We are a small firm that builds greenhouse machines to order, each for a single grower. Our customers can't find enough pickers, so we need a tomato harvesting robot: a trolley that runs on the heating pipes between the rows, with an arm that cuts ripe trusses and lays them in a crate.

1. Volume is 50 a year, at no more than 25,000 euros each for parts and assembly. Pipe spacing differs between growers, and a change must not need new tooling.
2. It runs on Ø51 mm pipes at 500 mm centres. Their tops lie 25 mm above the concrete main path, and it drives onto them unaided.
3. One worker can move it across the level main path to the next row, without a hoist.
4. It travels at 0.6 m/s or more on the pipes, and stops by itself before they end.
5. With the arm folded it is at most 2.3 m long and 850 mm wide. It weighs at most 340 kg without fruit.
6. It finds ripe trusses itself, and reaches them up to 650 mm to either side of the aisle's middle, from 0.7 to 1.3 m above the floor.
7. The arm carries 5 kg at a tool face to ISO 9409-1-50-4-M6, so that growers can fit other tools.
8. It cuts stalks up to 8 mm thick and doesn't drop the truss, which weighs up to 1.5 kg.
9. It carries our harvest crate, 560 x 375 x 180 mm, with 15 kg of fruit. One person lifts the crate straight out.
10. It works 8 hours on one charge, at 48 V, in damp air of up to 40 °C, out of direct sun.
11. A worker at the rear, beside the machine or kneeling at the front can stop it at once.
12. Whatever a worker leans on takes 100 N. The trolley's end takes 700 N while it is being moved across.

**Design reasoning**

**Two kinds of ground**

The pipes' tops are 25 mm above the path, so one wheel has to serve both. I give each wheel a Ø170 tread beside a Ø220 flange. The flange rolls on the concrete, and the tread is then exactly 25 mm up, so it meets the pipe level. On the pipe the flange guides with 4.5 mm of play. The wheels are turned from acetal rod. For another gauge the flange gets another width, and no tool changes.

Crossing to the next row is harder. Casters fixed at floor level would strike the pipes as soon as they swing crosswise. Driven, steered wheels would do it, but they need four more motors. I choose four casters on one carriage, moved by one central actuator. They go 20 mm down, which lifts the rail wheels off the path, and 55 mm up, which clears the pipes by 30. Fully laden, 355 kg is 3.5 kN, against the actuator's 5 kN and casters rated at 480 kg together.

A single actuator can't hold the trolley level, so two Ø35 stainless rods do that. With 700 N on the deck's rear end, 1030 mm from the rods, each takes 360 N m. At its Ø32 spigot that is 360,000 / 3217 = 112 MPa. Any offset of the trolley's own weight comes on top. The spigots are pressed into a milled plate 35 mm thick, which is screwed to the carriage after welding, so weld distortion can't tilt them against each other.

For travel, one braked 300 W gearmotor drives the rear axle by chain, 15 to 28 teeth. Hub motors would save the chain but double the motors and drivers. At 150 turns a minute the axle makes 80, and on a Ø170 tread that is 0.71 m/s. An ultrasonic sensor looks down on the pipe 160 mm ahead of the front axle. Near a row's end the driver keeps to 0.4 m/s, and stopping in 100 mm takes 0.8 m/s². That is 284 N at the tread, or 13 N m at the motor, which is rated at 17.2.

**Frame and mass**

The chassis is welded from 40 mm square steel tube, sawn and drilled, which suits 50 a year. The deck decides the mass: 2000 x 720 x 10 mm weighs 39 kg in aluminium and 113 in steel. I take aluminium. The lower skirt is two steel halves. Each is drawn a little past its end of the trolley and then off sideways, so the running gear can be reached.

**How high the arm stands**

The worst truss hangs 650 mm out on the side away from the arm, at 1.3 m. The arm's axis is 178 mm off the middle, so that truss is 828 mm away. The cut lies 306 mm beyond the last wrist's axis, which leaves 522 mm for upper arm and forearm. With the shoulder at 800 mm and the 120 mm wrist step turned up, they also rise 380 mm. Together that is 646 mm, and links of 400 and 330 give 730. With the foot straight on the deck the same sum comes to 777, and the truss is out of reach. So the arm gets a pedestal 195 mm high.

A bought arm of this class would take a large part of the 25,000 euros, so I build the joints from bought reducers, frameless motors, brakes and encoders. Three cartridge sizes cover six axes. With the arm stretched level, and 5 kg on top of the gripper, I estimate:

- J2 needs 97 N m and has 87 rated, 204 peak. J1 is the same cartridge, and its axis is upright, so weight gives it no torque.
- J3 needs about 46 N m and has 52 rated, 107 peak.
- J4 needs 12 N m and has 10 rated, 36 peak. J5 and J6 share its cartridge and need less.

J2 is over its rating only with the arm stretched near level, and J4 only with the wrist near level. One size up at J4 would add weight that J2 and J3 have to carry. At J2 it would load only J1's bearing, so that stays open. Crossed roller bearings at the outputs take the tilting load.

The links are sand-cast A356, each with one core. Milling them from solid would waste most of the block, and die-casting tools don't pay at 50 a year. A web runs under each long cover, so between the joints the beam is a closed tube in twist. The covers are printed in nylon for the same reason of volume. They sit on foam gaskets against the damp.

**Cutting without dropping**

A separate gripper and cutter would need two drives. I use one geared motor, whose pinion moves two racks in opposite directions, 15 mm each. One jaw carries the blade with a sprung rubber-faced plate below it, and the other a soft aluminium anvil. The edge leads the rubber by only 0.7 mm, so the stalk is held before the edge is through. Four springs press a 5 mm stalk with 40 N. A 1.5 kg truss pulls with 14.7 N over two faces, so friction of 0.19 is enough at rest, and the ribs and grooves help. The motor's 5 N m on a 9 mm pitch radius gives each rack 278 N before friction.

With the truss in the jaws, its weight acts 306 mm from the J5 axis, which is 4.5 N m. The gripper adds 3 to 4, so J5 stays within its 10. J4 also carries the wrist step, and comes to about 10 at worst. A 5 kg fruit load out there would overload both.

**Heat, power and wiring**

The electronics give off about 110 W. A sealed cabinet with 1 m² of useful skin at 5.5 W/m²K would run 20 K over the greenhouse, so 60 °C, and several units are rated only to 55. A filter fan low in the door, with an outlet above, should bring that to about 50.

The battery is a 48 V 60 Ah pack, 2.88 kWh, or 360 W on average over 8 hours. It lies between the axles under a hatch.

Power and bus run through the joints' hollow centre tubes, from drive board to drive board. The tool camera's lead takes an outside conduit, which can be changed without opening the arm. Two more depth cameras stand on masts. Four stop buttons in series open a two-channel relay: one on the rear panel, one on each front corner of the cabinet, and a low one on the pedestal. With only one corner fitted, a worker standing on the side away from the screen would have to bend down to the low one, at 505 mm. All brakes close when it drops.

**Building and servicing it**

The chassis is welded and coated first. Lift, axles, drive, skirt, deck and battery follow, then the cabinet, the upper frame around it, and the electrics. Each joint cartridge is tested on the bench and bolted in from the foot outward, and it is exchanged whole. The cabinet opens behind a service door at the rear. To change the battery, a side panel and the hatch must come off. I accept that only if one charge lasts the shift, as tests must show.

**Check against the brief**

1. Cost: not costed, which must be done before release. Own joints, castings with one core, printed covers, a single travel motor and a single lift actuator serve it. Gauge: met, the wheels are turned and the rail sensors' arms cut to order.
2. Pipes: met, treads 25 mm above the path.
3. Crossing: lifting isn't shown, as 3.5 of 5 kN leaves out the guides' friction under an offset weight, still to be worked out. Missed for stopping the trolley on its casters. They have no brakes, so the lift may go down only on the level path. Even there 355 kg can roll on into someone, so the trolley must get a floor brake, with its pedal at the end where the worker pushes. How its foot reaches the floor while the trolley is raised, and clears the pipes afterwards, has to be worked out. The push and the brake are to be tested.
4. Speed: met, 0.71 m/s. Stopping: to be tested on wet pipes, since the rear wheels need a grip of about 0.16. If they slip, the 0.4 m/s must come down.
5. Length: 2006 mm over the screw heads. Width: 778 mm, twice the 389 from the middle to the rib behind the screen at its flattest tilt. Both leave out the arm, whose elbow is drawn about 500 mm from the middle, so a folded pose within the limits has to be found. Mass: estimated at 275 kg, to be weighed.
6. Reach: met, 646 of 730 mm at the far corner. For a low truss close to the arm, the trolley stops short of it. The conduit's slack there, and the finding of fruit, are to be tested.
7. Tool face: met, four M6 on Ø50 and a Ø31.5 recess. Payload: with the gripper counted in the 5 kg, J3 stays within its rating. J2 isn't shown to, and needs a new sum from weighed parts. J4 comes to about 10 N m, just at its own, so to be tested, and goes up a size if it overheats. On top of the gripper, with arm or wrist stretched level, 5 kg is for short holds only.
8. Cutting 8 mm: to be tested. Holding 1.5 kg: the sum above allows it on a 5 mm stalk, to be tested on thin and wet ones with the arm moving.
9. Crate: the load is met, as 162 N x 402 mm / 4 bends the deck at 1.4 MPa, and it yields at about 240. It lifts straight out, but passes the router and the arm's conduit by only a few millimetres, so that is to be tested.
10. Eight hours and 40 °C: both to be tested. The fan's mats must be changed before they clog. Damp isn't shown: the fan blows it over the units, whose ratings must be checked, and the bare steel axles need plating.
11. Stops: buttons met at the rear, on both sides and for someone kneeling at the front, at 946, about 1000 and 505 mm above the floor. The run-on after a press has to be measured.
12. 700 N: missed at the casters. With the 355 kg midway between them, the two at the loaded end carry (1740 + 700 x 1425 / 690) / 2 = 1.6 kN each, and they are rated at 1.2. If the load is on a corner, 360 mm off the middle, the caster there, at 296, takes another 700 x 360 / (4 x 296) = 0.2 kN. They must give way to casters rated at 250 kg, or 2.45 kN, each. The carriage has to be redrawn round those, since the raised wheels now swing past the skirt by under 2 mm, and its beams stop 1.5 mm below the frame. The rods see 112 MPa, and 304 yields at about 205. The weight's offset has to be added, and tested. 100 N: to be tested on covers and screen.

The arm has no hard stops. Its controller alone keeps it off the trolley. A fault there could crush a hand between the two, so the arm's position and speed need a safety-rated watch that opens the stop relay by itself, early enough for the brakes to act. Whether the joints' encoders suit that has to be worked out. Nor does anything stop the trolley for someone in its way, or keep a finger out of the jaws: it needs bumpers and a blade guard.

The model that follows still has the old casters, bare axles, no floor brake, no separate watch on the arm, no bumpers and no blade guard. We can't release the robot to you until all six are put right.

design.py (build123d, millimetres) builds the pieces and their assembly, and ends with product, the parts list, where each made piece names the folder of its shop programs. Its other words: bodies: what moves as one, the first standing still; joins: how the copies of a body hold; joints: a tree, each at 0 in the pose drawn; stops: copies that meet at the end of a range; couples: gears, screws, belts and cables; rolls: how it runs on the floor; springs: their two ends; cables: drawn only; order: each copy with the way it comes from, and how far; show: about six seconds of the product at work; along: threaded on before the wire is fixed; carries: the load of its use; yearly: how many are made in a year; spec: the ratings, loads, sizes and flows of such a product; drives: what moves each axis; tools: tool points with their payload; tolerances: datums, sizes and fits that matter, by piece. Part 1 of 6:

FILE: design.py
"""Greenhouse tomato harvesting robot: a pipe-rail trolley with a six-axis arm, a stalk cutter, three cameras and a crate."""

import contextlib
import functools
import math
from bisect import bisect
from collections import defaultdict
from itertools import accumulate
from types import SimpleNamespace

from build123d import *


# ---- Threads
PITCH = {2: 0.4, 2.5: 0.45, 3: 0.5, 4: 0.7, 5: 0.8, 6: 1, 8: 1.25, 10: 1.5}
CLEAR = {2.5: 2.9, 3: 3.4, 4: 4.5, 5: 5.5, 6: 6.6, 8: 9, 10: 11}
CAP_HEAD = {2.5: 4.5, 3: 5.5, 4: 7, 5: 8.5, 6: 10, 8: 13, 10: 16}
KEY_AF = {2.5: 2, 3: 2.5, 4: 3, 5: 4, 6: 5, 8: 6, 10: 8}
NUT = {4: (7, 3.2), 5: (8, 4.7)}  # across flats, height
RIVET_NUT = {4: (6.1, 10), 5: (7.1, 12), 6: (9.1, 14)}  # hole, length
CLINCH_HOLE, LOCK_WASHER_T, GROMMET_GRIP = 5.4, 2.5, 0.6
LEAD_IN = 0.5

# ---- Chassis
LENGTH, WIDTH, CORNER = 2000, 720, 50
SKIRT_T, SKIRT_Z, SKIRT_H, BAND_Z, SKIRT_LAP = 2, 85, 177, 264, 50
DECK_Z, DECK_T = 365, 10
SKIRT_SCREW_Z, SKIRT_SIDE_SCREW = (125, 207), (369, 120)
SKIRT_PLAY, SKIRT_SLOT, SKIRT_STAY, SKIRT_TONGUE = 3, 9, (20, 6), (60, 150)
TUBE, TUBE_WALL, TUBE_R = 40, 2.5, 4
FRAME_TOP = DECK_Z - DECK_T
END_X, SIDE_Y = LENGTH / 2 - SKIRT_T - TUBE / 2, WIDTH / 2 - SKIRT_T - TUBE / 2
SIDE_POST_Y = SIDE_Y - SKIRT_PLAY
SIDE_RAIL_L, END_CROSS_L, END_POST_Z = 1890, 610, 105
CROSS_X, OUTRIGGER_X, DECK_SCREW_Y = (237.5, 640), (-400, 560), 170
HATCH_X, HATCH_W, HATCH_LAP, HATCH_GAP, HATCH_SIDE_Y = (-690, -80), 590, 12, 0.5, 306  # over battery, motor and chain
SADDLE_EYE, SADDLE_BORE = 20, 28
RAIL_Y = 142
VENT = 4.5
DECK_WAYS, WAY_D = [(100, -220), (100, 220), (-740, -220), (-740, 220)], 40  # cable ways
CAMERA_WAY, SUPPLY_WAY, SMALL_WAY_D = (270, 290), (872, 297), 20  # a USB-C plug passes the grommet

# ---- Running gear. The wheels are turned to the greenhouse's gauge. The pipes lie on supports, their top 25 above the main path, so the treads roll level onto them
RAIL_GAUGE, PIPE_D, FLANGE_PLAY = 500, 51, 4.5  # heating pipes
WHEEL_D, WHEEL_Y = 220, 330
WHEEL_W = WHEEL_Y - (RAIL_GAUGE + PIPE_D) / 2 - FLANGE_PLAY
TREAD_D, TREAD_W, HUB_D, HUB_W, WHEEL_POCKET = 170, 60, 60, 58, (60, 90)  # sprocket, chain and guard lie inside the tread, and pass over the pipes' bend
AXLE_X, AXLE_Z, AXLE_D = (-745, 818), WHEEL_D / 2, 25
HUB_Y = WHEEL_Y - WHEEL_W - TREAD_W - HUB_W
WHEEL_FLOAT, WHEEL_WASHER_T = 0.3, 4  # the washer seats on the axle, not on the plastic
AXLE_L = 2 * (WHEEL_Y - WHEEL_POCKET[1] + WHEEL_FLOAT)
KEY_W, KEY_H, KEY_SUNK, WHEEL_KEY_L, SPROCKET_KEY_L = 8, 7, 4, 56, 22  # DIN 6885 A
WHEEL_KEY_Y = HUB_Y + 40
BLOCK_H, BLOCK_BOLTS, BLOCK_FOOT = 36.5, 105, 15  # UCP205
BEARING_PAD, CASTER_PAD = (150, 50, 12), (90, 155, 10)
RAIL_Z = AXLE_Z + BLOCK_H + BEARING_PAD[2] + TUBE / 2
RAIL_TOP, OUTRIGGER_Z = RAIL_Z + TUBE / 2, RAIL_Z - TUBE
CASTER_X, CASTER_Y, CASTER_D, CASTER_W, CASTER_TRAIL = (-265, 425), 296, 75, 30, 22
CASTER_H, CASTER_BOLTS, CASTER_PAD_OUT = 102, (64, 44), 35
MOTOR_X, MOTOR_Z, MOTOR_BOLTS, MOTOR_PLATE_T = -504, 255, 64, 6  # suits 66 links
MOTOR_Y = -RAIL_Y + TUBE / 2
CHAIN_PITCH, CHAIN_Y, TEETH = 12.7, -96, (15, 28)  # ISO 08B
SPROCKET_KEY_Y = CHAIN_Y + 9
GUARD_T, GUARD_Y, GUARD_R, GUARD_SCREW_X = 1.5, (-108, -69), (70, 42), (-665, -600)
SENSOR_Z, SENSOR_BOLTS, SENSOR_ARM = 130, 30, (30, 112, 6)  # over the near pipe, 160 ahead of the front axle: a stop from 0.4 m/s takes 100
BATTERY, BATTERY_X, BATTERY_TRAY_T, BATTERY_GAP = (330, 480, 150), -271, 3, 4.5  # the pack drops in free between the pads
BATTERY_PAD, BATTERY_PAD_Y, BATTERY_PAD_Z = (80, 28, 4), 150, 24
BATTERY_PLUGS = {"plus": (-70, 88), "charge": (0, 98), "minus": (70, 88)}
BATTERY_POLE, BATTERY_STUD, POLE_FUSE = (24, 4), 10, (24, 16)  # M8 studs
PILOT_AT, PILOT_SOCKET = (35, 103), (12, 14)  # M12 signal socket of the pack's protection circuit

# ---- Lift: the casters go down to carry the trolley across to the next row, and up to clear the pipes.
LIFT_X, LIFT_DOWN, LIFT_UP = 30, 20, 55
BEAM_Z, BEAM_L, SPINE_Y = CASTER_H - TUBE / 2, 460, 85
LIFT_PLATE, LIFT_BRIDGE, LIFT_SLOT = (120, 230, 35), (220, 2 * RAIL_Y + TUBE, 12), 22
ROD_D, ROD_L, ROD_SEAT, ROD_PRESS = 35, 157, 32, 0.04  # the length above the plate; the bore for the rod's spigot, and its interference
SPINE_BOLTS, SPINE_SLEEVE = 96, (16, 3, 4)  # fore and aft of each rod; tube, wall, and the land for its weld
GUIDE, GUIDE_FLANGE, GUIDE_PCD, GUIDE_SUNK, GUIDE_PLAY, GUIDE_HOLE = (52, 70), (82, 10), 67, 12, 0.2, 7.5
JACK_BOLTS, JACK_FOOT, JACK_ROD_D, JACK_COLLAR_Z, JACK_MOTOR = (60, 52), 12, 18, 58, (180, 35)

# ---- Upper frame, panels, cabinet
BAR, BAR_WALL, BAR_R = 25, 2, 3
UPPER_TOP, UPPER_Y, UPRIGHT_X, MID_RAIL_Z = 1075, 342.5, (-837.5, 237.5), (623, 850)
FOOT_PLATE, FOOT_SCREW = (76, 50, 4), (27, 320)
UPRIGHT_Z = DECK_Z + FOOT_PLATE[2]
REAR_X, FRONT_X, PANEL_Y = UPRIGHT_X[0] - BAR / 2, UPRIGHT_X[1] + BAR / 2, UPPER_Y + BAR / 2
PANEL_T, REAR_T, PANEL_NOSE, PANEL_CURVE = 3, 2, (514, 475), ((-690, UPPER_TOP), (-11, 906))
PANEL_SCREW_X, PANEL_TOP_SCREW_X = (-625, -333, -41), -625
REAR_SCREW_Z, FRONT_SCREW_Z = (392, 623, 850, 1036), (392, 623)
NAME_PLATE, NAME_AT, NAME_INSET = (495, 195, 2), (-447, 737), 12
REAR_PANEL_SCREW_Z = (420, 720, 1015)
STOP_AT, RESET_AT, ISOLATOR_AT, CHARGER_AT = [(285, z) for z in (946, 800, 700, 610)]  # y and z on the rear panel
SWITCH_HOLE, ROOF_STOPS_AT = 22.5, [(180, -272), (180, 272)]  # the stop buttons on the cabinet stand behind the front uprights
REAR_PANEL_Z, DOOR_POST_Y, REAR_DOOR_GAP, REAR_DOOR_GRIP, REAR_HINGE_Z = (UPRIGHT_Z + 8, UPPER_TOP), 225, 3, 16, (500, 950)  # the service door beside the rear panel
HINGE, HINGE_LEAVES, HINGE_HOLES, HINGE_PIN = (24, 50), (6, 4), (15, 30), 4  # a leaf's size; thickness on frame and door; its holes from the pin, and apart
LATCH_BARREL, LATCH_CAM, LATCH_INSET = 18, (45, 19, 4), 35  # the cam's reach, width and thickness; the latch's axis from the edge that it catches
CABINET_W, CABINET_H, CABINET_D, CABINET_T, CABINET_LIP, DOOR_RIM = 600, 610, 295, 1.5, 25, 18
CABINET_FLOOR_SCREWS = [(x, y) for x in (10, 190) for y in (-150, 150)]
DOOR_FITTING_Z = (-220, 220)  # hinges on the far side and latches on the near side, from the door's middle
DOOR_GASKET, DOOR_GAP = (8, 5), 3.5  # foam, squeezed by 30 %
LOUVRE, LOUVRE_HOLE, LOUVRE_SCREWS, LOUVRE_Z = (150, 8), 125, 134, 170  # the standard cut-out of a 150 filter fan and its outlet filter
FAN, FAN_BORE, FAN_COLLAR, FAN_GUARD = (120, 38), 116, (LOUVRE_HOLE - 1, 15, 2), (2, 9)  # the collar's size, depth and wall; the guard's bars and their pitch
FAN_HUB, FAN_SHAFT, FAN_BLADES, FAN_BLADE, FAN_PLAY = 44, 8, 7, (30, 1.5, 50), 1.5  # a blade's width, thickness and angle; the play round the impeller
FAN_CLIP_Z, FAN_DOOR_CLIP_Y, FAN_WALL_CLIP_X, FAN_LOOP = 560, (130, 230), 0, 90  # the fan's lead hangs in a loop across the door's hinge
LUG, LUG_Z, LUG_SCREW_Y = (88, 34, 3), 949, 277
GLANDS, CONDUIT_AT = [(-275, 470), (-228, 400), (-275, 660)], (-270, 408)  # y and z on the cabinet's back
GLAND_M, TWIN_GLAND_M, LEAD_D, TWIN_PITCH = 16, 20, 5, 6  # the last gland takes the router's two leads
COUPLING, COUPLING_AT, COUPLING_TURN = (10, 45), (560, -278), 20
LAMP_AT, LAMP_SCREWS = (195, 180), 36  # leaves room for a hand on the far stop button
ROUTER_Y, ROUTER_Z, ROUTER_RAIL_L, ROUTER_RAIL_Z, RAIL_SCREW_INSET = -150, 630, 200, 642, 6
PLATE_SIZE, PLATE_Z, PLATE_STAND, PLATE_POSTS = (520, 480, 2), 700, 18, (470, 430)
UNITS = {"Vision computer": ((-125, 130), (210, 150, 70)), "Arm controller": ((125, 130), (200, 120, 55)), "Travel driver": ((150, -150), (140, 95, 40)),
         "Converter 24 V": ((-150, -150), (140, 90, 38)), "Converter 12 V": ((0, -150), (90, 60, 30))}  # place on the mounting plate and size
UNIT_EAR, INNER_RAIL_L = 7, 300
RAIL_DEVICES = [("Safety relay", 118), ("Contactor", 80), ("Contactor", 32), ("Main fuse", -8), ("Branch fuse", -36), ("Return terminal", -80)]
DEVICE_SIZE = {"Safety relay": (22.5, 99, 110), "Contactor": (45, 80, 90), "Main fuse": (27, 90, 70), "Branch fuse": (18, 80, 60), "Return terminal": (45, 70, 50), "End stop": (22, 44, 26)}
BOARD_PLUGS = {"supply": (-27, 24), "relay": (-5, 24), "router": (12, 24), "lamp": (29, 24), "rear sensor": (-26, -24), "front sensor": (-4, -24), "signals": (23, -24), "limits": (10, -12), "fan": (-16, 24)}
INNER_RAIL_AT, BOARD_AT, BOARD_SIZE, BOARD_EDGE, BOARD_HOLES, BOARD_STAND = (-75, -20), (140, -20), (100, 70, 1.6), 3, (90, 60), 8
TRAY, TRAY_X, TRAY_T, TRAY_LIP, TRAY_SCREWS = (330, 704, 26), -15, 1.5, 10, (240, 2 * UPPER_Y - 10)
MAST, MAST_BORE, MAST_X, MAST_H, CLIP_EYE = 30, 6.8, 180, 362, 7.5
MAST_BUSH = (13, 2, 4)  # tube, wall, and the land for its weld
CAMERA, CAMERA_SCREWS, TRIPOD = (90, 25, 25), 45, (6.35, 1.27)  # 1/4-20 below
BRACKET_T, BRACKET_SCREWS, CAMERA_PIVOT, HOLDER_REACH = 2.5, 22, 60, 22
MAST_CAMERAS = [(-1, 0, -22, -50), (1, -90, -72, 40)]  # side, turn of the bracket, drop from the mast's top, pitch
POST_H, HEAD_H, HEAD_T, YOKE_T, HEAD_SCREWS = 185, 80, 5, 2, [(0, -22), (0, -65)]
POST_CAP_T = 3
HOOD, HOOD_T, HOOD_WAY, SCREEN_TILT, SCREEN, VESA = (215, 228, 82), 1.5, (60, 85), 45, (206, 219, 62), 75
POST_WAY_Z = 85  # where the screen's leads go into the post
SCREEN_PIVOT, SCREEN_CLAMP, YOKE_RISE = (23, -4), 76, 20  # pivot from the top of the post's axis; clamp from the pivot
CRATE, CRATE_AT = (375, 560, 180), (492, 66)  # it lifts straight out, between the router and the conduit
TOMATO_D = 70

# ---- Pedestal
ARM_AT, PEDESTAL, PEDESTAL_T, PEDESTAL_H = (848, 178), 284, 15, 195
PILLAR_D, PILLAR_PITCH, PEDESTAL_BOLTS = 30, 226, (166, 260)
TOP_HOLE_D, TOP_HOLE_PITCH, EDGE_HOLES, NOTCH = 40, 152, (-66, -8, 68), (45, 150)
APRON_T, APRON_X, APRON_Z, APRON_LEG = 3, (-142, 110), 72, (-112, -72)  # the plate down the far side, from the middle of the pedestal's underside
FRONT_STOP_AT = (57, 140)  # on the apron
ARM_Z = DECK_Z + PEDESTAL_H

SHOULDER_H, UPPER_ARM, FOREARM, WRIST_OFFSET, WRIST_STEP, FLANGE_REACH = 240, 400, 330, 135, 120, 88
POSE = (-12, -46, 99, -20, 6, 0)
WALL, COVER_WALL, SEAM = 4.5, 2.5, 2
GASKET_T, COVER_GAP, COVER_LAP = 1, 0.7, (6, 1.5, 0.15)  # a foam strip, and what the covers' feet squeeze it to; a lap's length, wall and play
R_BASE, R_SHOULDER, R_ELBOW, R_WRIST = 53, 52, 46, 38
FOOT_R, FOOT_RIM, FOOT_H, FOOT_BOLTS, FOOT_SINK, FOOT_DOWELS = 78, 22, 129, 132, (15, 14), 132
FOOT_DOWEL_DEPTH, FOOT_SLOT, FOOT_SLOT_PLACE = 9, (8, 6.03), 0.01  # one dowel locates the foot in a reamed hole, the other clocks it in a slot: length and width; each flank's tolerance
FOOT_SOCKET_D, FOOT_SOCKET_L, FOOT_SOCKET_Z = 17, 14, 11.5
SHOULDER_LEG, SHOULDER_MOUTH, SHOULDER_NOTCH, LIGHT_RING_Z = SHOULDER_H - FOOT_H - SEAM, 55, (4.5, -44), -93
ACCESS_D, ACCESS_Z = 7, 48.5
LEAD_BUSH = (4, 2.8, 6)  # lines the hole under the light ring
SHOULDER_COVER_SCREWS = [(-45, -12), (45, -12), (0, 45)]
UPPER_RIM, UPPER_CROWN, ELBOW_MOUTH = 137, 172, 105
UPPER_SPLITS, GROOVES, GROOVE = (70, 350), (-24, -12, 0, 12, 24), (3.5, 0.9)
UPPER_COVER_SCREWS = [(0, -45.5)] + [(s * y, z) for y, z in ((45, 5), (42.5, 142), (40.5, 280), (37.5, 413)) for s in (-1, 1)]
UPPER_BEAM = [(0, 86, 188, -50.5, 50.5, 2.3), (60, 87, 187, -50.5, 50.5, 2.3), (120, 93, 181, -49.5, 49.5, 2.3), (220, 98, 176, -48, 48, 2.3), (320, 105, 169, -46.5, 46.5, 2.3), (400, 113, 161, -44.5, 44.5, 2.3)]
FORE_BEAM = [(0, -3.5, 100, -44.5, 44.5, 3), (38, -6, 99, -43.5, 43.5, 3), (56, -7.5, 88, -42.5, 42.5, 2.9), (76, -9, 77, -41.5, 41.5, 2.8), (100, -11, 68, -40, 40, 2.6), (140, -14, 60, -38.5, 38.5, 2.5), (220, -19, 53, -36, 36, 2.4), (330, -25, 47, -35, 35, 2.3)]
FORE_BACK, FORE_EDGE, FORE_RIM, FORE_LEAN, FORE_STRAPS = (-5, -27), (18, 14), 8, 4, (144, 272)
FORE_COVER_SCREWS = [(0, -38.5), (-25, 100), (25, 100), (-22, 205), (22, 205), (0, 361)]
WRIST_MOUTH, WRIST_BACK, WRIST_WAIST, WRIST_NOTCH, WRIST_COVER_SCREWS = 52, -48, 35, (24, 8), [(-8, -30.5), (-8, 30.5)]
WRIST_LEG = WRIST_STEP - WRIST_MOUTH - SEAM
FORE_MOUTH = WRIST_OFFSET - WRIST_LEG - SEAM
CONDUIT_D, TIE = 21, (4, 1.2)

# ---- Joint cartridges. z = 0 is the mouth of the link that holds one, +z its output.
PROUD, SPIGOT_H, RECESS, CARRIER_H, PCB, PRESS, BOND = 6, 4, 5, 5, 1.6, 0.01, 0.05
SEAL_STRETCH, SEAL_SQUEEZE, INNER_SEAL, TAIL_BUSH = 0.6, 0.3, 3, (1, 6, 0.04)  # the bush's wall, length and play
SEAL_BASE, SEAL_HUB, SEAL_LIP = 0.8, (0.7, 1.4), (1.5, 2.5)  # the seam's V-ring: its base's thickness; its hub's wall and height; its lip's place inside the link's rim, and free height
CUP_FLANGE, PLATE_T, BRAKE_H, TUBE_CHAMFER = 6, 3, 11, 0.4
SOCKET_D, SOCKET_H, SOCKET_INSET, SOCKET_SHIFT = 7, 4.5, 6, 3  # the side sockets stand so far past the board's middle
BRAKE_LEAD, LEAD_NOTCH, HEADER = 2, 5, (4, 10)  # the boards' notch reaches so far past the leads; the header between the boards
PRELOAD_GAP, PRELOAD_H, PRELOAD_WAVES, PRELOAD_SPLIT = 1, 1.2, 3, 10  # the wave spring behind the floating bearing: fitted and drawn height, waves, and degrees between its ends
BEARING_BOND = 0.02  # the locating bearing's play in its seat, for retaining compound


def cartridge(**sizes):
    j = SimpleNamespace(**sizes)
    j.z_bearing = PROUD - j.bearing
    j.z_spline = j.z_bearing - j.cup - 1
    j.z_teeth = j.z_spline + 1 + j.teeth
    j.z_front = j.z_teeth + 2
    j.z_plate = j.z_bearing - j.flange
    j.z_seat = j.z_plate - CUP_FLANGE
    j.z_ring = j.z_seat - j.ring
    j.z_hub = j.z_spline - j.seal[1] - 1 - j.ball[2]
    j.z_wall = j.z_hub - j.motor + 1
    j.z_floor = j.z_wall - j.ball[2] - PRELOAD_GAP
    j.z_brake = j.z_floor - 1.5
    j.z_sense = j.z_brake - BRAKE_H
    j.z_rear = j.z_sense - 3.5
    j.z_drive = j.z_sense - 2 * CARRIER_H - PCB
    j.z_socket = j.z_drive - PCB - SOCKET_H / 2
    j.z_tail = j.z_sense - CARRIER_H - PCB - 3
    j.shaft, j.out_d, j.pilot, j.seal_bore = j.ball[0], j.pitch_d + 4.5, j.stator[0] + 2, j.d - SEAL_STRETCH
    j.board_pcd, j.lead_pcd, j.board_bore = j.board - 7, j.board - 4 - j.lead_way, j.tube[0] + 4
    j.lane = j.phase + 0.2
    j.motor_socket = 3 * j.lane + BRAKE_LEAD + 1
    j.y_link, j.y_motor = -(j.board_bore + 1 + j.socket) / 2, (j.board_bore + 1 + j.motor_socket) / 2
    return j


# Long-cup strain wave gears: cup and teeth have the lengths of the component sets that bear these torques
J25 = cartridge(size=25, link=R_SHOULDER, d=96, pcd=86, bolts=8, bolt=4, bolt_l=55, keeper_l=45, bore=77, ring=10, bearing=12, cup=34, teeth=10, flange=32, pitch_d=63.5, out_pcd=48, out=6, out_l=16, web=7, spigot=36, dowel=4,
                ball=(25, 37, 7), ball_name="6805", spring_t=0.5, spring_free=3, seal=(32, 4), shaft_bore=19, tube=(18, 1.5), stator=(70, 44), motor=20, board=64, small=3, lead_way=5.5, phase=2.2, socket=12,
                watts=400, torque=(87, 204), grams=(180, 300, 560, 70, 130, 290, 90, 180))
J20 = cartridge(size=20, link=R_ELBOW, d=84, pcd=75, bolts=6, bolt=4, bolt_l=50, keeper_l=40, bore=66, ring=10, bearing=12, cup=29, teeth=7.5, flange=27, pitch_d=50.8, out_pcd=40, out=5, out_l=16, web=7, spigot=30, dowel=4,
                ball=(20, 32, 7), ball_name="6804", spring_t=0.4, spring_free=2.7, seal=(26, 4), shaft_bore=15, tube=(14, 1), stator=(60, 37), motor=18, board=56, small=3, lead_way=4.8, phase=1.9, socket=12,
                watts=250, torque=(52, 107), grams=(170, 240, 350, 45, 75, 200, 60, 130))
J14 = cartridge(size=14, link=R_WRIST, d=68, pcd=60.5, bolts=6, bolt=3, bolt_l=30, keeper_l=20, bore=53, ring=8, bearing=9, cup=23.5, teeth=6, flange=11, pitch_d=35.6, out_pcd=28, out=3, out_l=12, web=6, spigot=21, dowel=3,
                ball=(15, 24, 5), ball_name="6802", spring_t=0.3, spring_free=2.2, seal=(21, 3), shaft_bore=11, tube=(10, 1), stator=(48, 28), motor=14, board=46, small=2.5, lead_way=3.2, phase=1.3, socket=9,
                watts=80, torque=(10, 36), grams=(90, 120, 120, 20, 30, 100, 28, 80))
RATIO, LEAD_ANGLE, FLAT, BRAKE_HUB = 100, 240, 0.6, 8

# ---- Tool. z = 0 is the flange's face. ISO 9409-1-50-4-M6
ISO_PCD, ISO_BOSS, ISO_RECESS, ISO_DOWEL = 50, (63, 6.5), (31.5, 6.2), 6
HUB_R, HUB_BORE, FLANGE_T, FLANGE_SCREW_PCD, FLANGE_SINK = 37, 42, 14, 52, 8.5
HUB_L = FLANGE_REACH - WRIST_MOUTH - SEAM - FLANGE_T
HUB_BUTTONS, HUB_SOCKET, HUB_HOLE_Z = (25, -25), 120, 15
FLANGE_PILOT, FLANGE_PIN, TOOL_BOARD, TOOL_BOARD_PLUG = 3, [(0, 32)], (37, 5), (14, 3.5)
PIN_POSITION, PILOT_POSITION = 0.02, 0.025  # position zones of the reamed dowel holes and the turned pilots, in hub, flange and adapter
ADAPTER_T, CHANGE_PLATE, CHANGE_PCD = 12, (50, 44, 10), 30
CHANGE_PIN_HOLE = 4.05  # reamed: the change plate slips over the adapter's two dowels
CHEEK_T, CHEEK_H, CHEEK_WINDOW, CHEEK_SCREW_Y = 4, 44, (92, 24), 16
BASE_Z, BASE_SIZE, BASE_NECK, BASE_FLOOR, RETAINER_T = 138, (72, 62, 21), 8, 10, 3
GEARMOTOR, GEARMOTOR_PCD, GEARMOTOR_PILOT, GEARMOTOR_SHAFT, GEARMOTOR_GRIP = (42, 110), 35, 25, 8, 4.5
MODULE, PINION_TEETH, PINION_W, BACKLASH = 1, 18, 7.7, 0.1
RACK_ENDS, RACK_BACK, RACK_KEEL, RACK_CORNER, RACK_PLAY = (-33, 18), 23.5, (12.5, 3), 3, 0.05  # the keel's inner flank and height; the racks run in grease
RACK_T, RIB_H = BASE_SIZE[2] - BASE_FLOOR - RACK_PLAY, RACK_KEEL[1] - 0.2
RACK_Z, RETAINER_Z = BASE_Z + BASE_FLOOR, BASE_Z + BASE_SIZE[2]
JAW_TRAVEL, JAW_OPEN = 15, 2  # each jaw
JAW_FOOT, JAW_FOOT_H, JAW_SCREWS = (-17.5, 2.5, 11, 23), 20, [(-13, 17), (-2, 17)]
JAW_SLEEVE, JAW_SLEEVE_SEAT, SEAT_RELIEF = (6, 4.2, 5.6), 3, 0.6  # outside, bore and length of the centring sleeves round a jaw's screws; their seats' depth, and the reamer's run-out
JAW_FILLET, JAW_HEEL, JAW_BLEND = 4.5, 3, 2  # radii before the finger, behind the foot, and along their sides
JAW_SPLIT, CLAMP_BACK = 0.5, (14, 10, 7)  # each sole keeps so far to its own side; the clamp's thickness at root, throat and tip
JAW_ROOT, JAW_STEP, JAW_TIP, JAW_H = RETAINER_Z + RETAINER_T + JAW_HEEL, RACK_Z + RACK_T + JAW_FOOT_H, 230, (9, 11.5)  # a jaw reaches further on its foot's side
RETAINER_SCREWS = [(x, y) for x in (-29, 29) for y in (-27.3, 27.3)]
# With the jaws shut: the pad grips any stalk before the edge meets the anvil, and gives way to one of 10
CUTTER_X, PAD_X, PAD_FACING, PAD_RIBS = (-30.7, -14.7), (-5.7, -1.7), 1.5, (4, 0.8)  # the ribs' pitch and depth
BLADE_Y, BLADE_T, BLADE_EDGE, BITE, ANVIL = 7, 1, 0.5, 24, (4, 3)
PAD_SCREWS, BLADE_SCREWS = [(y, z) for y in (-6.5, 2) for z in (JAW_TIP - 19, JAW_TIP - 5)], [(-26.5, JAW_TIP - 15), (-26.5, JAW_TIP - 9)]
JAW_GROOVES, JAW_GROOVE = (2.5, -2, -6.5), (2, 0.8)  # y; width and depth
PAD_SPRING, SPRING_SEAT = (7, 0.7, 21), 8.5  # outside, wire, free length; the four hold a 5 mm stalk with 40 N
PAD_GUIDE, PAD_GUIDE_AT, PAD_SCREW_D, PAD_SCREW_HOLE = 4, (-3, JAW_TIP - 12), 3, 3.6  # one guide in a reamed hole; the springs' screws run free
THROAT_PIN, THROAT_Y, THROAT_Z, THROAT_SUNK = (3, 30), (2, -5), JAW_TIP - BITE - 1.7, (8, 6)  # one from each jaw: they keep the stalk in front of the blade
BRIDGE_SCREW_Z, BRIDGE_TOP, TOOL_CAMERA_Z = (66, 92), 47.5, 132


# ================================================================ Modelling helpers
UP, DOWN = (Align.CENTER, Align.CENTER, Align.MIN), (Align.CENTER, Align.CENTER, Align.MAX)


def facing(at, normal, x=None):
    """A plane through a point; its x runs along X, or along Y if it faces along X."""
    return Plane(at, x_dir=x or ((0, 1, 0) if abs(normal[0]) > 0.9 else (1, 0, 0)), z_dir=normal)


def level(z, way=1):
    return facing((0, 0, z), (0, 0, way))


def around(pcd, count, start=0):
    return [(pcd / 2 * math.cos(a), pcd / 2 * math.sin(a)) for a in (math.radians(start + 360 * k / count) for k in range(count))]


def corners(dx, dy, at=(0, 0)):
    return [(at[0] + sx * dx / 2, at[1] + sy * dy / 2) for sx in (-1, 1) for sy in (-1, 1)]


def pair(dx, at=(0, 0)):
    return [(at[0] - dx / 2, at[1]), (at[0] + dx / 2, at[1])]


def flipped(spots):
    """As seen from below."""
    return [(x, -y) for x, y in spots]


def outline(points, plane=Plane.XY):
    """A polygon; a third number rounds that corner."""
    if sum(a[0] * b[1] - a[1] * b[0] for a, b in zip(points, [*points[1:], points[0]])) < 0:
        points = points[::-1]
    with BuildSketch() as sketch:
        Polygon(*[p[:2] for p in points], align=None)
        for p in points:
            if len(p) > 2:
                fillet(min(sketch.vertices(), key=lambda v: (v.X - p[0]) ** 2 + (v.Y - p[1]) ** 2), p[2])
    return plane * sketch.sketch


def turn(points, mode=Mode.ADD):
    """Revolves (r, z) points about Z."""
    revolve(outline(points, Plane.XZ), Axis.Z, mode=mode)


def turn_x(points, z=0, mode=Mode.ADD):
    """Revolves (r, x) points about a line along X at height z."""
    revolve(outline([(p[1], z - p[0], *p[2:]) for p in points], Plane.XZ), Axis((0, 0, z), (1, 0, 0)), mode=mode)


def block(x, y, z, mode=Mode.ADD):
    with Locations((min(x), min(y), min(z))):
        Box(abs(x[1] - x[0]), abs(y[1] - y[0]), abs(z[1] - z[0]), align=Align.MIN, mode=mode)


def holes(plane, spots, d, depth, mode=Mode.SUBTRACT):
    """Round holes that run into the plane; with Mode.ADD, bosses."""
    with Locations(*[plane.location * Pos(*s) for s in spots]):
        Cylinder(d / 2, depth, align=DOWN, mode=mode)


def tapped(plane, spots, m, depth):
    """Blind threads, drilled three pitches deeper."""
    holes(plane, spots, m, depth)
    holes(plane, spots, m - PITCH[m], depth + 3 * PITCH[m])


def counterbored(plane, spots, m, depth, sunk):
    holes(plane, spots, CLEAR[m], depth)
    holes(plane, spots, CAP_HEAD[m] + (0.5 if m == 4 else 1), sunk)


def countersunk(plane, spots, m, depth):
    holes(plane, spots, CLEAR[m], depth)
    with Locations(*[plane.location * Pos(*s) for s in spots]):
        Cone(0.5 * m, 1.12 * m, 0.62 * m, align=DOWN, mode=Mode.SUBTRACT)


def lead_in(plane, spots, d, size=LEAD_IN):
    with Locations(*[plane.location * Pos(*s) for s in spots]):
        Cone(d / 2 - size, d / 2 + size, 2 * size, align=DOWN, mode=Mode.SUBTRACT)


def ring(outside, inside, z0, z1, mode=Mode.ADD):
    turn([(inside / 2, z0), (outside / 2, z0), (outside / 2, z1), (inside / 2, z1)], mode)


def strip(path, t, r, plane):
    """The section of sheet t thick along a centre line, bent with inside radius r."""
    ways = [(Vector(*b) - Vector(*a)).normalized() for a, b in zip(path, path[1:])]
    sides = []
    for side in (1, -1):
        line = []
        for k, p in enumerate(path):
            a, b = ways[max(k - 1, 0)], ways[min(k, len(ways) - 1)]
            q = Vector(*p) + Vector(-(a + b).Y, (a + b).X) * (side * t / 2 / (1 + a.dot(b)))
            bend = a.cross(b).Z * side
            line.append((q.X, q.Y) if abs(bend) < 1e-6 else (q.X, q.Y, r if bend > 0 else r + t))
        sides.append(line)
    return outline(sides[0] + sides[1][::-1], plane)


def pan(length, width, height, t, lip=0):
    """Sheet with four sides folded up, each with a lip turned outward or none, and the corners notched; its underside is z = 0."""
    for a, b, plane in ((length, width, Plane.XZ), (width, length, Plane.YZ)):
        side = a / 2 - t / 2
        half = [(side, t / 2), (side, height - t / 2), (a / 2 + lip, height - t / 2)] if lip else [(side, t / 2), (side, height)]
        extrude(strip([(-x, z) for x, z in half[::-1]] + half, t, t, plane), b / 2 - 2 * t, both=True)


def inset(points, by):
    """The corners of a convex, counter-clockwise polygon, moved in."""
    ways = [(Vector(*b) - Vector(*a)).normalized() for a, b in zip(points, [*points[1:], points[0]])]
    return [Vector(*p) + Vector(-(a + b).Y, (a + b).X) * (by / (1 + a.dot(b))) for p, a, b in zip(points, [ways[-1], *ways], ways)]


def rimmed(points, height, t):
    """Sheet with a side folded up along each edge of such a polygon; its underside is z = 0."""
    inner = inset(points, 2 * t)
    extrude(outline([(p.X, p.Y) for p in inner]), t)
    for a, b in zip(inner, [*inner[1:], inner[0]]):
        way = (b - a).normalized()
        across = Plane(a + way * t, x_dir=(way.Y, -way.X, 0), z_dir=-way)
        extrude(strip([(-t, t / 2), (1.5 * t, t / 2), (1.5 * t, height)], t, t, across), 2 * t - (b - a).length)


def square_tube(length, size=TUBE, wall=TUBE_WALL, r=TUBE_R):
    """Along X, about the origin."""
    with BuildSketch(Plane.YZ) as section_:
        RectangleRounded(size, size, r)
        RectangleRounded(size - 2 * wall, size - 2 * wall, r - wall, mode=Mode.SUBTRACT)
    extrude(section_.sketch, length / 2, both=True)


def wall_holes(way, places, d, size=TUBE, across=0):
    """Holes through one wall of a square tube."""
    holes(facing(Vector(way) * size / 2, way), [(x, across) for x in places], d, size / 4)


def plate(length, width, t, r):
    with BuildSketch() as blank:
        RectangleRounded(length, width, r)
    extrude(blank.sketch, t)


def slots(plane, spots, length, width, depth, angle=0):
    with BuildSketch(plane) as slot:
        with Locations(*spots):
            SlotOverall(length, width, rotation=angle)
    extrude(slot.sketch, -depth, mode=Mode.SUBTRACT)


def hexagon(plane, af, depth, mode=Mode.ADD):
    with BuildSketch(plane) as six:
        RegularPolygon(af / 2, 6, major_radius=False)
    extrude(six.sketch, -depth, mode=mode)


def section(x, y0, y1, z0, z1, n, mid, slope, side):
    """The outline across X at x: y0 to y1 wide at height mid, z0 to z1 high. n: 2 an ellipse, 3 full, 6 nearly square; (above, below) if they differ. Both halves lean in from mid by slope, the draft."""
    y, half, edges = (y0 + y1) / 2, (y1 - y0) / 2, []
    for high, power in zip((z1 - mid, z0 - mid), n if isinstance(n, tuple) else (n, n)):
        if abs(high) < 1e-6:
            edges.append(Edge.make_line((x, y1, mid), (x, y0, mid)))
            continue
        lean = min(slope * abs(high), 0.6 * half)
        turns = [k * math.pi / 400 for k in range(401)]
        rise = [abs(math.sin(t)) ** (2 / power) if 0 < k < 400 else 0 for k, t in enumerate(turns)]
        fine = [Vector(x, y + (half - lean * r) * math.copysign(abs(math.cos(t)) ** (2 / power), math.cos(t)), mid + high * r) for t, r in zip(turns, rise)]
        run = [0, *accumulate((b - a).length for a, b in zip(fine, fine[1:]))]
        spots = [(bisect(run, s := run[-1] * k / 12) - 1, s) for k in range(1, 12)]
        points = [fine[0], *(fine[i] + (fine[i + 1] - fine[i]) * ((s - run[i]) / (run[i + 1] - run[i])) for i, s in spots), fine[-1]]
        ways = [Vector(0, -lean, way * high).normalized() * (run[-1] / 12) for way in (1, -1)]
        edges.append(Edge.make_spline(points, ways, parameters=list(range(13)), scale=False))
    return Wire([edges[side < 0], Edge.make_line((x, y0, mid), (x, y1, mid))] if side else edges)


def rounded(s, depth, how):
    """Rows that close the end s over depth: a "dome", a barrel about "y" or "z" (which narrows at its tip, for draft), or "flat" with an edge of that radius."""
    x, y0, y1, z0, z1, n, mid = s
    y, out = (y0 + y1) / 2, []
    for f in (0.12, 0.2, 0.3, 0.4, 0.5, 0.6, 0.7, 0.8, 0.87, 0.93, 0.97, 0.99, 1):
        fy, fz = {"dome": (f, f), "y": (1, f), "z": (f, 1 - (1 - f) ** 4 * 1.3), "flat": (1, 1)}[how]
        edge = abs(depth) * (1 - f) * (how == "flat")
        out.append((x + depth * (1 - math.sqrt(1 - f * f)), y + (y0 - y) * fy + edge, y + (y1 - y) * fy - edge, mid + (z0 - mid) * fz + edge, mid + (z1 - mid) * fz - edge, n, mid))
    return out


def even(rows):
    """Rows at even steps, on curves that pass through the given ones and never overshoot them: a loft through uneven sections bulges."""
    flat = [(*r[:5], *(r[5] if isinstance(r[5], tuple) else (r[5], r[5])), r[6]) for r in rows]
    steps = [math.hypot(b[0] - a[0], max(abs(v - u) for u, v in zip(a[1:5], b[1:5]))) for a, b in zip(flat, flat[1:])]
    rates = [[(v - u) / h for u, v in zip(a, b)] for a, b, h in zip(flat, flat[1:], steps)]
    slopes = [rates[0], *([2 * p * q / (p + q) if p * q > 0 else 0 for p, q in zip(a, b)] for a, b in zip(rates, rates[1:])), rates[-1]]
    out, count = [], min(max(round(sum(steps) / 15), 20), 40)
    for i in range(count):
        s, k = i * sum(steps) / (count - 1), 0
        while k < len(steps) - 1 and s > steps[k]:
            s, k = s - steps[k], k + 1
        t, h = s / steps[k], steps[k]
        r = [(1 + 2 * t) * (1 - t) ** 2 * a + t * (1 - t) ** 2 * h * p + t * t * (3 - 2 * t) * b + t * t * (t - 1) * h * q for a, b, p, q in zip(flat[k], flat[k + 1], slopes[k], slopes[k + 1])]
        out.append((*r[:5], (r[5], r[6]), r[7]))
    return out


def laid(rows, wall, start, end, past):
    rows = [(*r[:5], r[5] if len(r) > 5 else 2.5, r[6] if len(r) > 6 else (r[3] + r[4]) / 2) for r in rows]
    if wall:
        slope = lambda k, i: (rows[min(k + 1, len(rows) - 1)][i] - rows[max(k - 1, 0)][i]) / (rows[min(k + 1, len(rows) - 1)][0] - rows[max(k - 1, 0)][0])
        rows = [(r[0], *(r[i] + wall * math.hypot(1, slope(k, i)) * (1 if i % 2 else -1) for i in range(1, 5)), *r[5:]) for k, r in enumerate(rows)]
    for way, how in ((1, start), (-1, end)):
        first, rest = (rows[0], rows[1:]) if way > 0 else (rows[-1], rows[-2::-1])
        first = (first[0] + way * (wall if how else -past * bool(wall)), *first[1:])
        rows = ((rounded(first, way * max(how[0] - wall, 1), how[1]) if how else [first]) + rest)[::way]
    return even(rows)


def body(rows, wall=0.0, start=None, end=None, side=0, past=1.0, draft=1.5, at=Plane.XY):
    """A smooth solid along X through rows (x, y0, y1, z0, z1, n, mid); n and mid may be left off; mid = z0 (a flat bottom) is for solid bodies with square or dome ends only.
    start, end: (depth, "dome", "y", "z" or "flat") closes that end inside the first or last x, round or with an edge radius, and the next row lies further in than depth; None cuts it square and leaves it open.
    With wall: the room inside, which runs past an open end. side: 1 or -1 gives only what lies above or below mid; a room then reaches 1 past it, so that a half shell is the one less the other. at: where X, Y and Z lie."""
    rows = [(*r[:6], r[6] - side * bool(wall)) for r in laid(rows, wall, start, end, past)]
    near = [(rows[max(k - 1, 0)], rows[min(k + 1, len(rows) - 1)]) for k in range(len(rows))]
    steep = [min(math.hypot(1, max(abs(b[1] - a[1]), abs(b[2] - a[2])) / (b[0] - a[0])), 4) for a, b in near]
    return Solid.make_loft([at * section(*r, math.tan(math.radians(draft)) * s, side) for r, s in zip(rows, steep)])


# ================================================================ Standard fasteners
@functools.cache
def make_screw(kind, m, length):
    with BuildPart() as screw:
        r, tip = m / 2, 0.12 * m
        shank = [(0, -length), (r - tip, -length), (r, tip - length)]
        if kind == "cap":
            turn(shank + [(r, 0), (CAP_HEAD[m] / 2, 0), (CAP_HEAD[m] / 2, 0.9 * m), (CAP_HEAD[m] * 0.45, m), (0, m)])
            hexagon(level(m), KEY_AF[m], 0.55 * m, Mode.SUBTRACT)
        elif kind == "button":
            turn(shank + [(r, 0), (0.95 * m, 0), (0.95 * m, 0.1 * m), (0.72 * m, 0.55 * m, 0.6 * m), (0, 0.55 * m)])
            hexagon(level(0.55 * m), 0.62 * m, 0.35 * m, Mode.SUBTRACT)
        elif kind == "flat":
            turn(shank + [(r, -0.62 * m), (1.12 * m, 0), (0, 0)])
            hexagon(level(0), 0.62 * m, 0.4 * m, Mode.SUBTRACT)
        else:
            turn(shank + [(r, 0), (0, 0)])
            hexagon(level(0), m / 2, 0.4 * m, Mode.SUBTRACT)
    return screw.part


@functools.cache
def make_nut(m):
    with BuildPart() as nut:
        hexagon(level(NUT[m][1]), *NUT[m])
        holes(level(NUT[m][1]), [(0, 0)], m, NUT[m][1])
    return nut.part


def make_lock_nut():
    """M5, with its nylon ring."""
    with BuildPart() as nut:
        add(make_nut(5))
        ring(7.5, 5, NUT[5][1], 6.2)
    return nut.part


def make_rivet_nut(m):
    """Flush head at z = 0. The collar that setting raises behind the wall is left off."""
    d, length = RIVET_NUT[m]
    with BuildPart() as nut:
        turn([(m / 2 + 0.1, 0), (d / 2, 0), (d / 2, -length), (m / 2, -length), (m / 2, -m), (m / 2 + 0.1, -m)])
    return nut.part


def make_hex_post(length, stud):
    """M5: a stud below z = 0, a thread at the top."""
    with BuildPart() as post:
        hexagon(level(length), 8, length)
        holes(level(0), [(0, 0)], 5, stud, Mode.ADD)
        holes(level(length), [(0, 0)], 5, 10)
    return post.part


@functools.cache
def make_ring(outside, inside, z0, z1):
    """Washers, standoffs, seals and other plain bought rings."""
    with BuildPart() as part:
        ring(outside, inside, z0, z1)
    return part.part


@functools.cache
def make_dowel(d, length):
    with BuildPart() as dowel:
        Cylinder(d / 2, length, align=UP)
        chamfer(dowel.edges().filter_by(GeomType.CIRCLE), 0.1 * d)
    return dowel.part


def make_key(length):
    with BuildPart() as key:
        with BuildSketch():
            SlotOverall(length, KEY_W)
        extrude(amount=KEY_H)
    return key.part


def make_clinch_nut():
    with BuildPart() as nut:
        turn([(2, -0.9), (2.7, -0.9), (2.7, 0), (3.95, 0), (3.95, 2), (2, 2)])
    return nut.part


def make_gland(m, bore, ways=((0, 0),)):
    with BuildPart() as gland:
        turn([(0, -8), (m / 2, -8), (m / 2, 5.5), (m / 2 + 2.3, 5.5), (m / 2 + 2.3, 19, 3), (m / 2, 22), (0, 22)])
        hexagon(level(3.5), m + 4, 3.5)
        holes(level(22), ways, bore, 30)
    return gland.part


def make_gland_nut(m):
    with BuildPart() as nut:
        hexagon(level(5), m + 5, 5)
        holes(level(5), [(0, 0)], m, 5)
    return nut.part


def make_grommet(d, length):
    with BuildPart() as grommet:
        turn([(d / 2 - 2.5, -length), (d / 2 - 0.5, -length), ((d + GROMMET_GRIP) / 2, 1.5 - length), ((d + GROMMET_GRIP) / 2, 0), (d / 2 + 3, 0), (d / 2 + 3, 2, 1), (d / 2 - 2.5, 2, 1.5)])
    return grommet.part


def make_lower_rail():
    with BuildPart() as rail:
        square_tube(2 * END_X - TUBE)
        wall_holes((0, 1, 0), GUARD_SCREW_X, RIVET_NUT[5][0])
    return rail.part


def make_outrigger():
    with BuildPart() as tube:
        square_tube(2 * SIDE_POST_Y + TUBE)
    return tube.part


def make_side_rail():
    with BuildPart() as rail:
        square_tube(SIDE_RAIL_L)
    return rail.part


def make_cross_tube(screws_y=(DECK_SCREW_Y,)):
    with BuildPart() as tube:
        square_tube(2 * SIDE_Y - TUBE)
        wall_holes((0, 0, 1), [s * y for y in screws_y for s in (-1, 1)], RIVET_NUT[6][0])
    return tube.part


def make_hatch_tube():
    return make_cross_tube((DECK_SCREW_Y, HATCH_SIDE_Y))


def make_end_cross():
    with BuildPart() as tube:
        square_tube(END_CROSS_L)
        wall_holes((0, 0, 1), [0], RIVET_NUT[6][0])
    return tube.part


END_POST_MID, SIDE_POST_MID = (END_POST_Z + FRAME_TOP - TUBE) / 2, (OUTRIGGER_Z + TUBE / 2 + FRAME_TOP - TUBE) / 2


def make_end_post():
    with BuildPart() as post:
        square_tube(2 * (END_POST_MID - END_POST_Z))
        wall_holes((0, 0, 1), [z - END_POST_MID for z in SKIRT_SCREW_Z], RIVET_NUT[5][0])
    return post.part


def make_side_post():
    with BuildPart() as post:
        square_tube(2 * (FRAME_TOP - TUBE - SIDE_POST_MID))
        wall_holes((0, 0, 1), [0], VENT)
    return post.part


def make_bearing_pad():
    with BuildPart() as pad:
        plate(*BEARING_PAD, 5)
        holes(level(BEARING_PAD[2]), pair(BLOCK_BOLTS), 10, BEARING_PAD[2])
    return pad.part

def make_caster_pad():
    """About the caster's axis; its inner end lies on the beam."""
    x, y0, y1 = CASTER_PAD[0] / 2, CASTER_PAD_OUT - CASTER_PAD[1], CASTER_PAD_OUT
    with BuildPart() as pad:
        extrude(outline([(-15, y0, 5), (15, y0, 5), (x, -y1, 5), (x, y1, 5), (-x, y1, 5), (-x, -y1, 5)]), CASTER_PAD[2])
        holes(level(CASTER_PAD[2]), corners(*CASTER_BOLTS), 6, CASTER_PAD[2])
    return pad.part


def make_sensor_arm():
    """About the sensor; it reaches from the end post out over the pipe."""
    width, length, t = SENSOR_ARM
    root = RAIL_GAUGE / 2 - RAIL_Y - TUBE / 2
    with BuildPart() as arm:
        extrude(outline([(root, -width / 2), (root, width / 2), (root - length, width / 2, 5), (root - length, -width / 2, 5)]), t)
        holes(level(t), pair(SENSOR_BOLTS), 4, t)
    return arm.part


def make_motor_plate():
    """About the motor's shaft. The slots tension the chain."""
    foot = RAIL_Z - 12 - MOTOR_Z
    with BuildPart() as part:
        extrude(outline([(-55, foot, 5), (55, foot, 5), (55, 48, 5), (21, 48, 3), (21, -21, 12), (-21, -21, 12), (-21, 48, 3), (-55, 48, 5)]), MOTOR_PLATE_T)
        slots(level(MOTOR_PLATE_T), corners(MOTOR_BOLTS, MOTOR_BOLTS), 12, CLEAR[6], MOTOR_PLATE_T)
    return part.part


def skirt_half(height):
    """One long side, two corners and one end; two of them close the ring."""
    x, y, lap = (LENGTH - SKIRT_T) / 2, (WIDTH - SKIRT_T) / 2, LENGTH / 2 - CORNER - SKIRT_LAP
    extrude(strip([(-lap, -y), (x, -y), (x, y), (lap, y)], SKIRT_T, CORNER - SKIRT_T, Plane.XY), height)


def make_band():
    with BuildPart() as band:
        skirt_half(FRAME_TOP - BAND_Z)
    return band.part


def make_skirt():
    """Each half is screwed on by itself, through slots, and slides off over its end of the trolley."""
    x, z = SKIRT_SIDE_SCREW
    with BuildPart() as skirt:
        skirt_half(SKIRT_H)
        slots(facing((LENGTH / 2, 0, 0), (1, 0, 0)), [(y, z - SKIRT_Z) for y in (-RAIL_Y, RAIL_Y) for z in SKIRT_SCREW_Z], SKIRT_SLOT, CLEAR[5], SKIRT_T)
        slots(facing((0, -WIDTH / 2, 0), (0, -1, 0)), [(x, z - SKIRT_Z)], SKIRT_SLOT, CLEAR[5], SKIRT_T)
    return skirt.part


def make_skirt_tongue():
    """Welded behind the end of a half's long side; it tucks behind the other half."""
    with BuildPart() as tongue:
        plate(*SKIRT_TONGUE, SKIRT_T, 12)
    return tongue.part


def make_skirt_stay():
    """About the skirt's side screw; it hangs from the side rail."""
    width, t = SKIRT_STAY
    with BuildPart() as stay:
        block((-width / 2, width / 2), (-15, FRAME_TOP - TUBE - SKIRT_SIDE_SCREW[1]), (-t, 0))
        holes(level(0), [(0, 0)], 5, t)
    return stay.part


DECK_SCREWS = [(x, y) for x in CROSS_X for y in (-DECK_SCREW_Y, DECK_SCREW_Y)] + pair(2 * END_X) + [(x, s * HATCH_SIDE_Y) for x in HATCH_X for s in (-1, 1)]
HATCH_MID, HATCH_SPAN = sum(HATCH_X) / 2, HATCH_X[1] - HATCH_X[0]
HATCH_L, HATCH_SCREWS = HATCH_SPAN + 2 * HATCH_LAP, corners(HATCH_SPAN, 2 * DECK_SCREW_Y, (HATCH_MID, 0))
FOOT_SCREWS = [spot for x in UPRIGHT_X for spot in corners(2 * FOOT_SCREW[0], 2 * FOOT_SCREW[1], (x, 0))]


def make_deck():
    with BuildPart() as deck:
        plate(LENGTH, WIDTH, DECK_T, CORNER)
        with BuildSketch(), Locations((HATCH_MID, 0)):
            RectangleRounded(HATCH_L + 2 * HATCH_GAP, HATCH_W + 2 * HATCH_GAP, 20 + HATCH_GAP)
        extrude(amount=DECK_T, mode=Mode.SUBTRACT)
        countersunk(level(DECK_T), DECK_SCREWS, 6, DECK_T)
        holes(level(DECK_T), FOOT_SCREWS + CABINET_FLOOR_SCREWS + corners(*PEDESTAL_BOLTS, ARM_AT), 6, DECK_T)
        holes(level(DECK_T), DECK_WAYS, WAY_D, DECK_T)
        holes(level(DECK_T), [CAMERA_WAY, SUPPLY_WAY], SMALL_WAY_D, DECK_T)
    return deck.part


def make_hatch():
    """Lies flush in the deck, and holds the battery down."""
    with BuildPart() as hatch:
        with BuildSketch(), Locations((HATCH_MID, 0)):
            RectangleRounded(HATCH_L, HATCH_W, 20)
        extrude(amount=DECK_T)
        countersunk(level(DECK_T), HATCH_SCREWS, 6, DECK_T)
        slots(level(DECK_T), [(HATCH_X[0] + 70, 200)], 100, 11, DECK_T, 90)  # for a lifting hook
    return hatch.part


def make_cable_saddle():
    """Carries a bundle along X."""
    with BuildPart() as saddle:
        plate(25, 25, 3.5, 3)
        turn_x([(SADDLE_BORE / 2, -4), (SADDLE_BORE / 2 + 3, -4), (SADDLE_BORE / 2 + 3, 4), (SADDLE_BORE / 2, 4)], SADDLE_EYE)
    return saddle.part


# ================================================================ Running gear
def make_axle():
    with BuildPart() as axle:
        c, r = 1, AXLE_D / 2
        turn([(0, -AXLE_L / 2), (r - c, -AXLE_L / 2), (r, c - AXLE_L / 2), (r, AXLE_L / 2 - c), (r - c, AXLE_L / 2), (0, AXLE_L / 2)])
        top = facing((r, 0, 0), (1, 0, 0), (0, 0, 1))
        slots(top, pair(2 * WHEEL_KEY_Y), WHEEL_KEY_L, KEY_W, KEY_SUNK)
        slots(top, [(SPROCKET_KEY_Y, 0)], SPROCKET_KEY_L, KEY_W, KEY_SUNK)
        for way in (-1, 1):
            tapped(level(way * AXLE_L / 2, way), [(0, 0)], 8, 20)
    return axle.part


KEY_TOP = AXLE_D / 2 + KEY_H - KEY_SUNK + 0.3


def make_rail_wheel():
    """From the hub's inner end: the tread runs on the pipe, the flange guides it there and runs on concrete."""
    tread, flange, out = HUB_W, HUB_W + TREAD_W, WHEEL_Y - HUB_Y
    bore, pocket, floor = AXLE_D / 2 + 0.025, WHEEL_POCKET[0] / 2, out - WHEEL_POCKET[1]
    with BuildPart() as wheel:
        turn([(bore + 1, 0), (HUB_D / 2 - 1, 0), (HUB_D / 2, 1), (HUB_D / 2, tread), (TREAD_D / 2 - 2, tread), (TREAD_D / 2, tread + 2), (TREAD_D / 2, flange), (WHEEL_D / 2 - 6, flange), (WHEEL_D / 2, flange + 6),
              (WHEEL_D / 2, out - 2), (WHEEL_D / 2 - 2, out), (pocket + 1, out), (pocket, out - 1), (pocket, floor), (bore, floor), (bore, 1)])
        block((0, KEY_TOP), (-KEY_W / 2, KEY_W / 2), (0, floor), Mode.SUBTRACT)
    return wheel.part


def make_pillow_block():
    """Bore along Z, foot toward +X."""
    with BuildPart() as housing:
        block((BLOCK_H - BLOCK_FOOT, BLOCK_H), (-70, 70), (-19, 19))
        extrude(outline([(0, -33), (BLOCK_H - 2, -40), (BLOCK_H - 2, 40), (0, 33)]), 11, both=True)
        Cylinder(34, 22)
        turn([(0, -20), (17.1, -20), (17.1, -5), (21.1, -5), (21.1, 5), (17.1, 5), (17.1, 20), (0, 20)], Mode.SUBTRACT)
        slots(facing((BLOCK_H, 0, 0), (1, 0, 0)), pair(BLOCK_BOLTS), 19, 13, BLOCK_FOOT)
    return housing.part


def radial(r, z):
    return facing((-r, 0, z), (-1, 0, 0))


INSERT_COLLAR, SPROCKET_HUBS, SPROCKET_SCREW_Z = radial(17, 15), ((42, 20), (60, 22)), 12


def make_pillow_insert():
    out = HUB_Y - RAIL_Y
    with BuildPart() as insert:
        turn([(AXLE_D / 2, -14.3), (17, -14.3), (17, -4.95), (21.05, -4.95), (21.05, 4.95), (17, 4.95), (17, out), (AXLE_D / 2, out)])
        holes(INSERT_COLLAR, [(0, 0)], 5, 8)
    return insert.part


def pitch_radius(teeth):
    return CHAIN_PITCH / 2 / math.sin(math.pi / teeth)


def make_sprocket(teeth, bore, key, hub):
    """key: width of the keyway, and its reach from the axis. The hub lies toward +Z."""
    r = pitch_radius(teeth)
    with BuildPart() as wheel:
        with BuildSketch(level(-3.5)):
            Circle(r + 2)
            with PolarLocations(r, teeth):
                Circle(4.4, mode=Mode.SUBTRACT)
        extrude(amount=7)
        Cylinder(hub[0] / 2, hub[1], align=UP)
        holes(level(hub[1]), [(0, 0)], bore, hub[1] + 4)
        block((0, key[1]), (-key[0] / 2, key[0] / 2), (-4, hub[1]), Mode.SUBTRACT)
        holes(radial(hub[0] / 2, SPROCKET_SCREW_Z), [(0, 0)], 6, hub[0] / 2)
    return wheel.part


CHAIN_SPAN, CHAIN_LEAN = math.hypot(MOTOR_X - AXLE_X[0], MOTOR_Z - AXLE_Z), math.degrees(math.atan2(MOTOR_Z - AXLE_Z, MOTOR_X - AXLE_X[0]))


def make_chain():
    """From the axle along X to the motor: side plates, and the rollers drawn as a band on the tips of the teeth."""
    def loop(grow):
        big, small = pitch_radius(TEETH[1]) + grow, pitch_radius(TEETH[0]) + grow
        with BuildSketch() as run:
            with BuildLine():
                s = (big - small) / CHAIN_SPAN
                n, m = Vector(s, math.sqrt(1 - s * s)), Vector(s, -math.sqrt(1 - s * s))
                end = Vector(CHAIN_SPAN, 0)
                ThreePointArc(n * big, (-big, 0), m * big)
                Line(m * big, end + m * small)
                ThreePointArc(end + m * small, end + Vector(small, 0), end + n * small)
                Line(end + n * small, n * big)
            make_face()
        return run.sketch
    with BuildPart() as chain:
        extrude(loop(6), 5.5, both=True)
        extrude(loop(-5), 6, both=True, mode=Mode.SUBTRACT)
        extrude(loop(2.02), 3.9, both=True, mode=Mode.SUBTRACT)
    return chain.part


GUARD_SCREWS = [(x - AXLE_X[0], RAIL_Z - AXLE_Z) for x in GUARD_SCREW_X]
GUARD_POSTS = {"Short guard post": (GUARD_Y[0] - MOTOR_Y, 12), "Long guard post": (GUARD_Y[1] - GUARD_Y[0] - 2 * GUARD_T, 8)}  # length, stud


def guard_outline():
    """About the axle; x is the trolley's, y the height."""
    big, small = GUARD_R
    side = big * math.tan(math.pi / 8)
    points = [(-big, side), (-big, -side), (-side, -big), (CHAIN_SPAN + small, -small), (CHAIN_SPAN + small, small), (-side, big)]
    return [tuple(Vector(*p).rotate(Axis.Z, CHAIN_LEAN))[:2] for p in points]


def guard_holes():
    holes(level(GUARD_T), [(0, 0)], AXLE_D + 6, GUARD_T)
    holes(level(GUARD_T), GUARD_SCREWS, CLEAR[5], GUARD_T)


def make_chain_guard():
    with BuildPart() as guard:
        rimmed(guard_outline(), GUARD_Y[1] - GUARD_Y[0] - GUARD_T, GUARD_T)
        guard_holes()
    return guard.part


def make_guard_plate():
    """Closes the guard as far as the motor's plate."""
    with BuildPart() as back:
        extrude(outline(guard_outline()), GUARD_T)
        split(bisect_by=Plane.YZ.offset(MOTOR_X - AXLE_X[0] - 45), keep=Keep.BOTTOM)
        guard_holes()
    return back.part


def make_travel_motor():
    """Flange at z = 0: planetary gearbox, motor, brake and encoder behind it."""
    with BuildPart() as case:
        turn([(0, -190), (31, -190, 4), (31, -150), (36, -150), (36, -70), (39, -70), (39, 0), (15, 0), (15, 3), (0, 3)])
        block((-40, 40), (-40, 40), (-14, 0))
        holes(level(0), corners(MOTOR_BOLTS, MOTOR_BOLTS), 6, 14)
        turn([(0, -30), (12.05, -30), (12.05, -20), (8.05, -20), (8.05, 3), (0, 3)], Mode.SUBTRACT)
    return case.part


def make_travel_shaft():
    with BuildPart() as shaft:
        turn([(0, -29.95), (12, -29.95), (12, -20.05), (8, -20.05), (8, 46), (0, 46)])
        block((0, 10), (-2.5, 2.5), (22, 44))
    return shaft.part


def make_caster_plate():
    with BuildPart() as top:
        plate(80, 60, -3, 6)
        turn([(0, -3), (24, -3), (24, -10), (6, -10), (6, -18.1), (11, -18.1), (11, -21), (0, -21)])
        holes(level(0), corners(*CASTER_BOLTS), CLEAR[6], 3)
    return top.part


CASTER_AXLE = (CASTER_TRAIL, CASTER_D / 2 - CASTER_H)


def make_caster_fork():
    y, z = CASTER_AXLE
    with BuildPart() as fork:
        ring(50, 12.1, -18, -10.05)
        for x in (CASTER_W / 2 + 1, -CASTER_W / 2 - 3.5):
            extrude(outline([(-15, -15), (16, -15), (y + 15, z - 11, 9), (y - 9, z - 11, 7)], Plane.YZ.offset(x)), 2.5)
        holes(facing((CASTER_W / 2 + 6, 0, 0), (1, 0, 0)), [(y, z)], 10, CASTER_W + 12, Mode.ADD)
    return fork.part


def make_caster_wheel():
    r, w = CASTER_D / 2, CASTER_W / 2
    with BuildPart() as wheel:
        turn([(5.05, -w - 0.9), (10, -w - 0.9), (12, -w + 4), (r - 13, -w + 4), (r - 11, -w), (r, -w, 6), (r, w, 6), (r - 11, w), (r - 13, w - 4), (12, w - 4), (10, w + 0.9), (5.05, w + 0.9)])
    return wheel.part
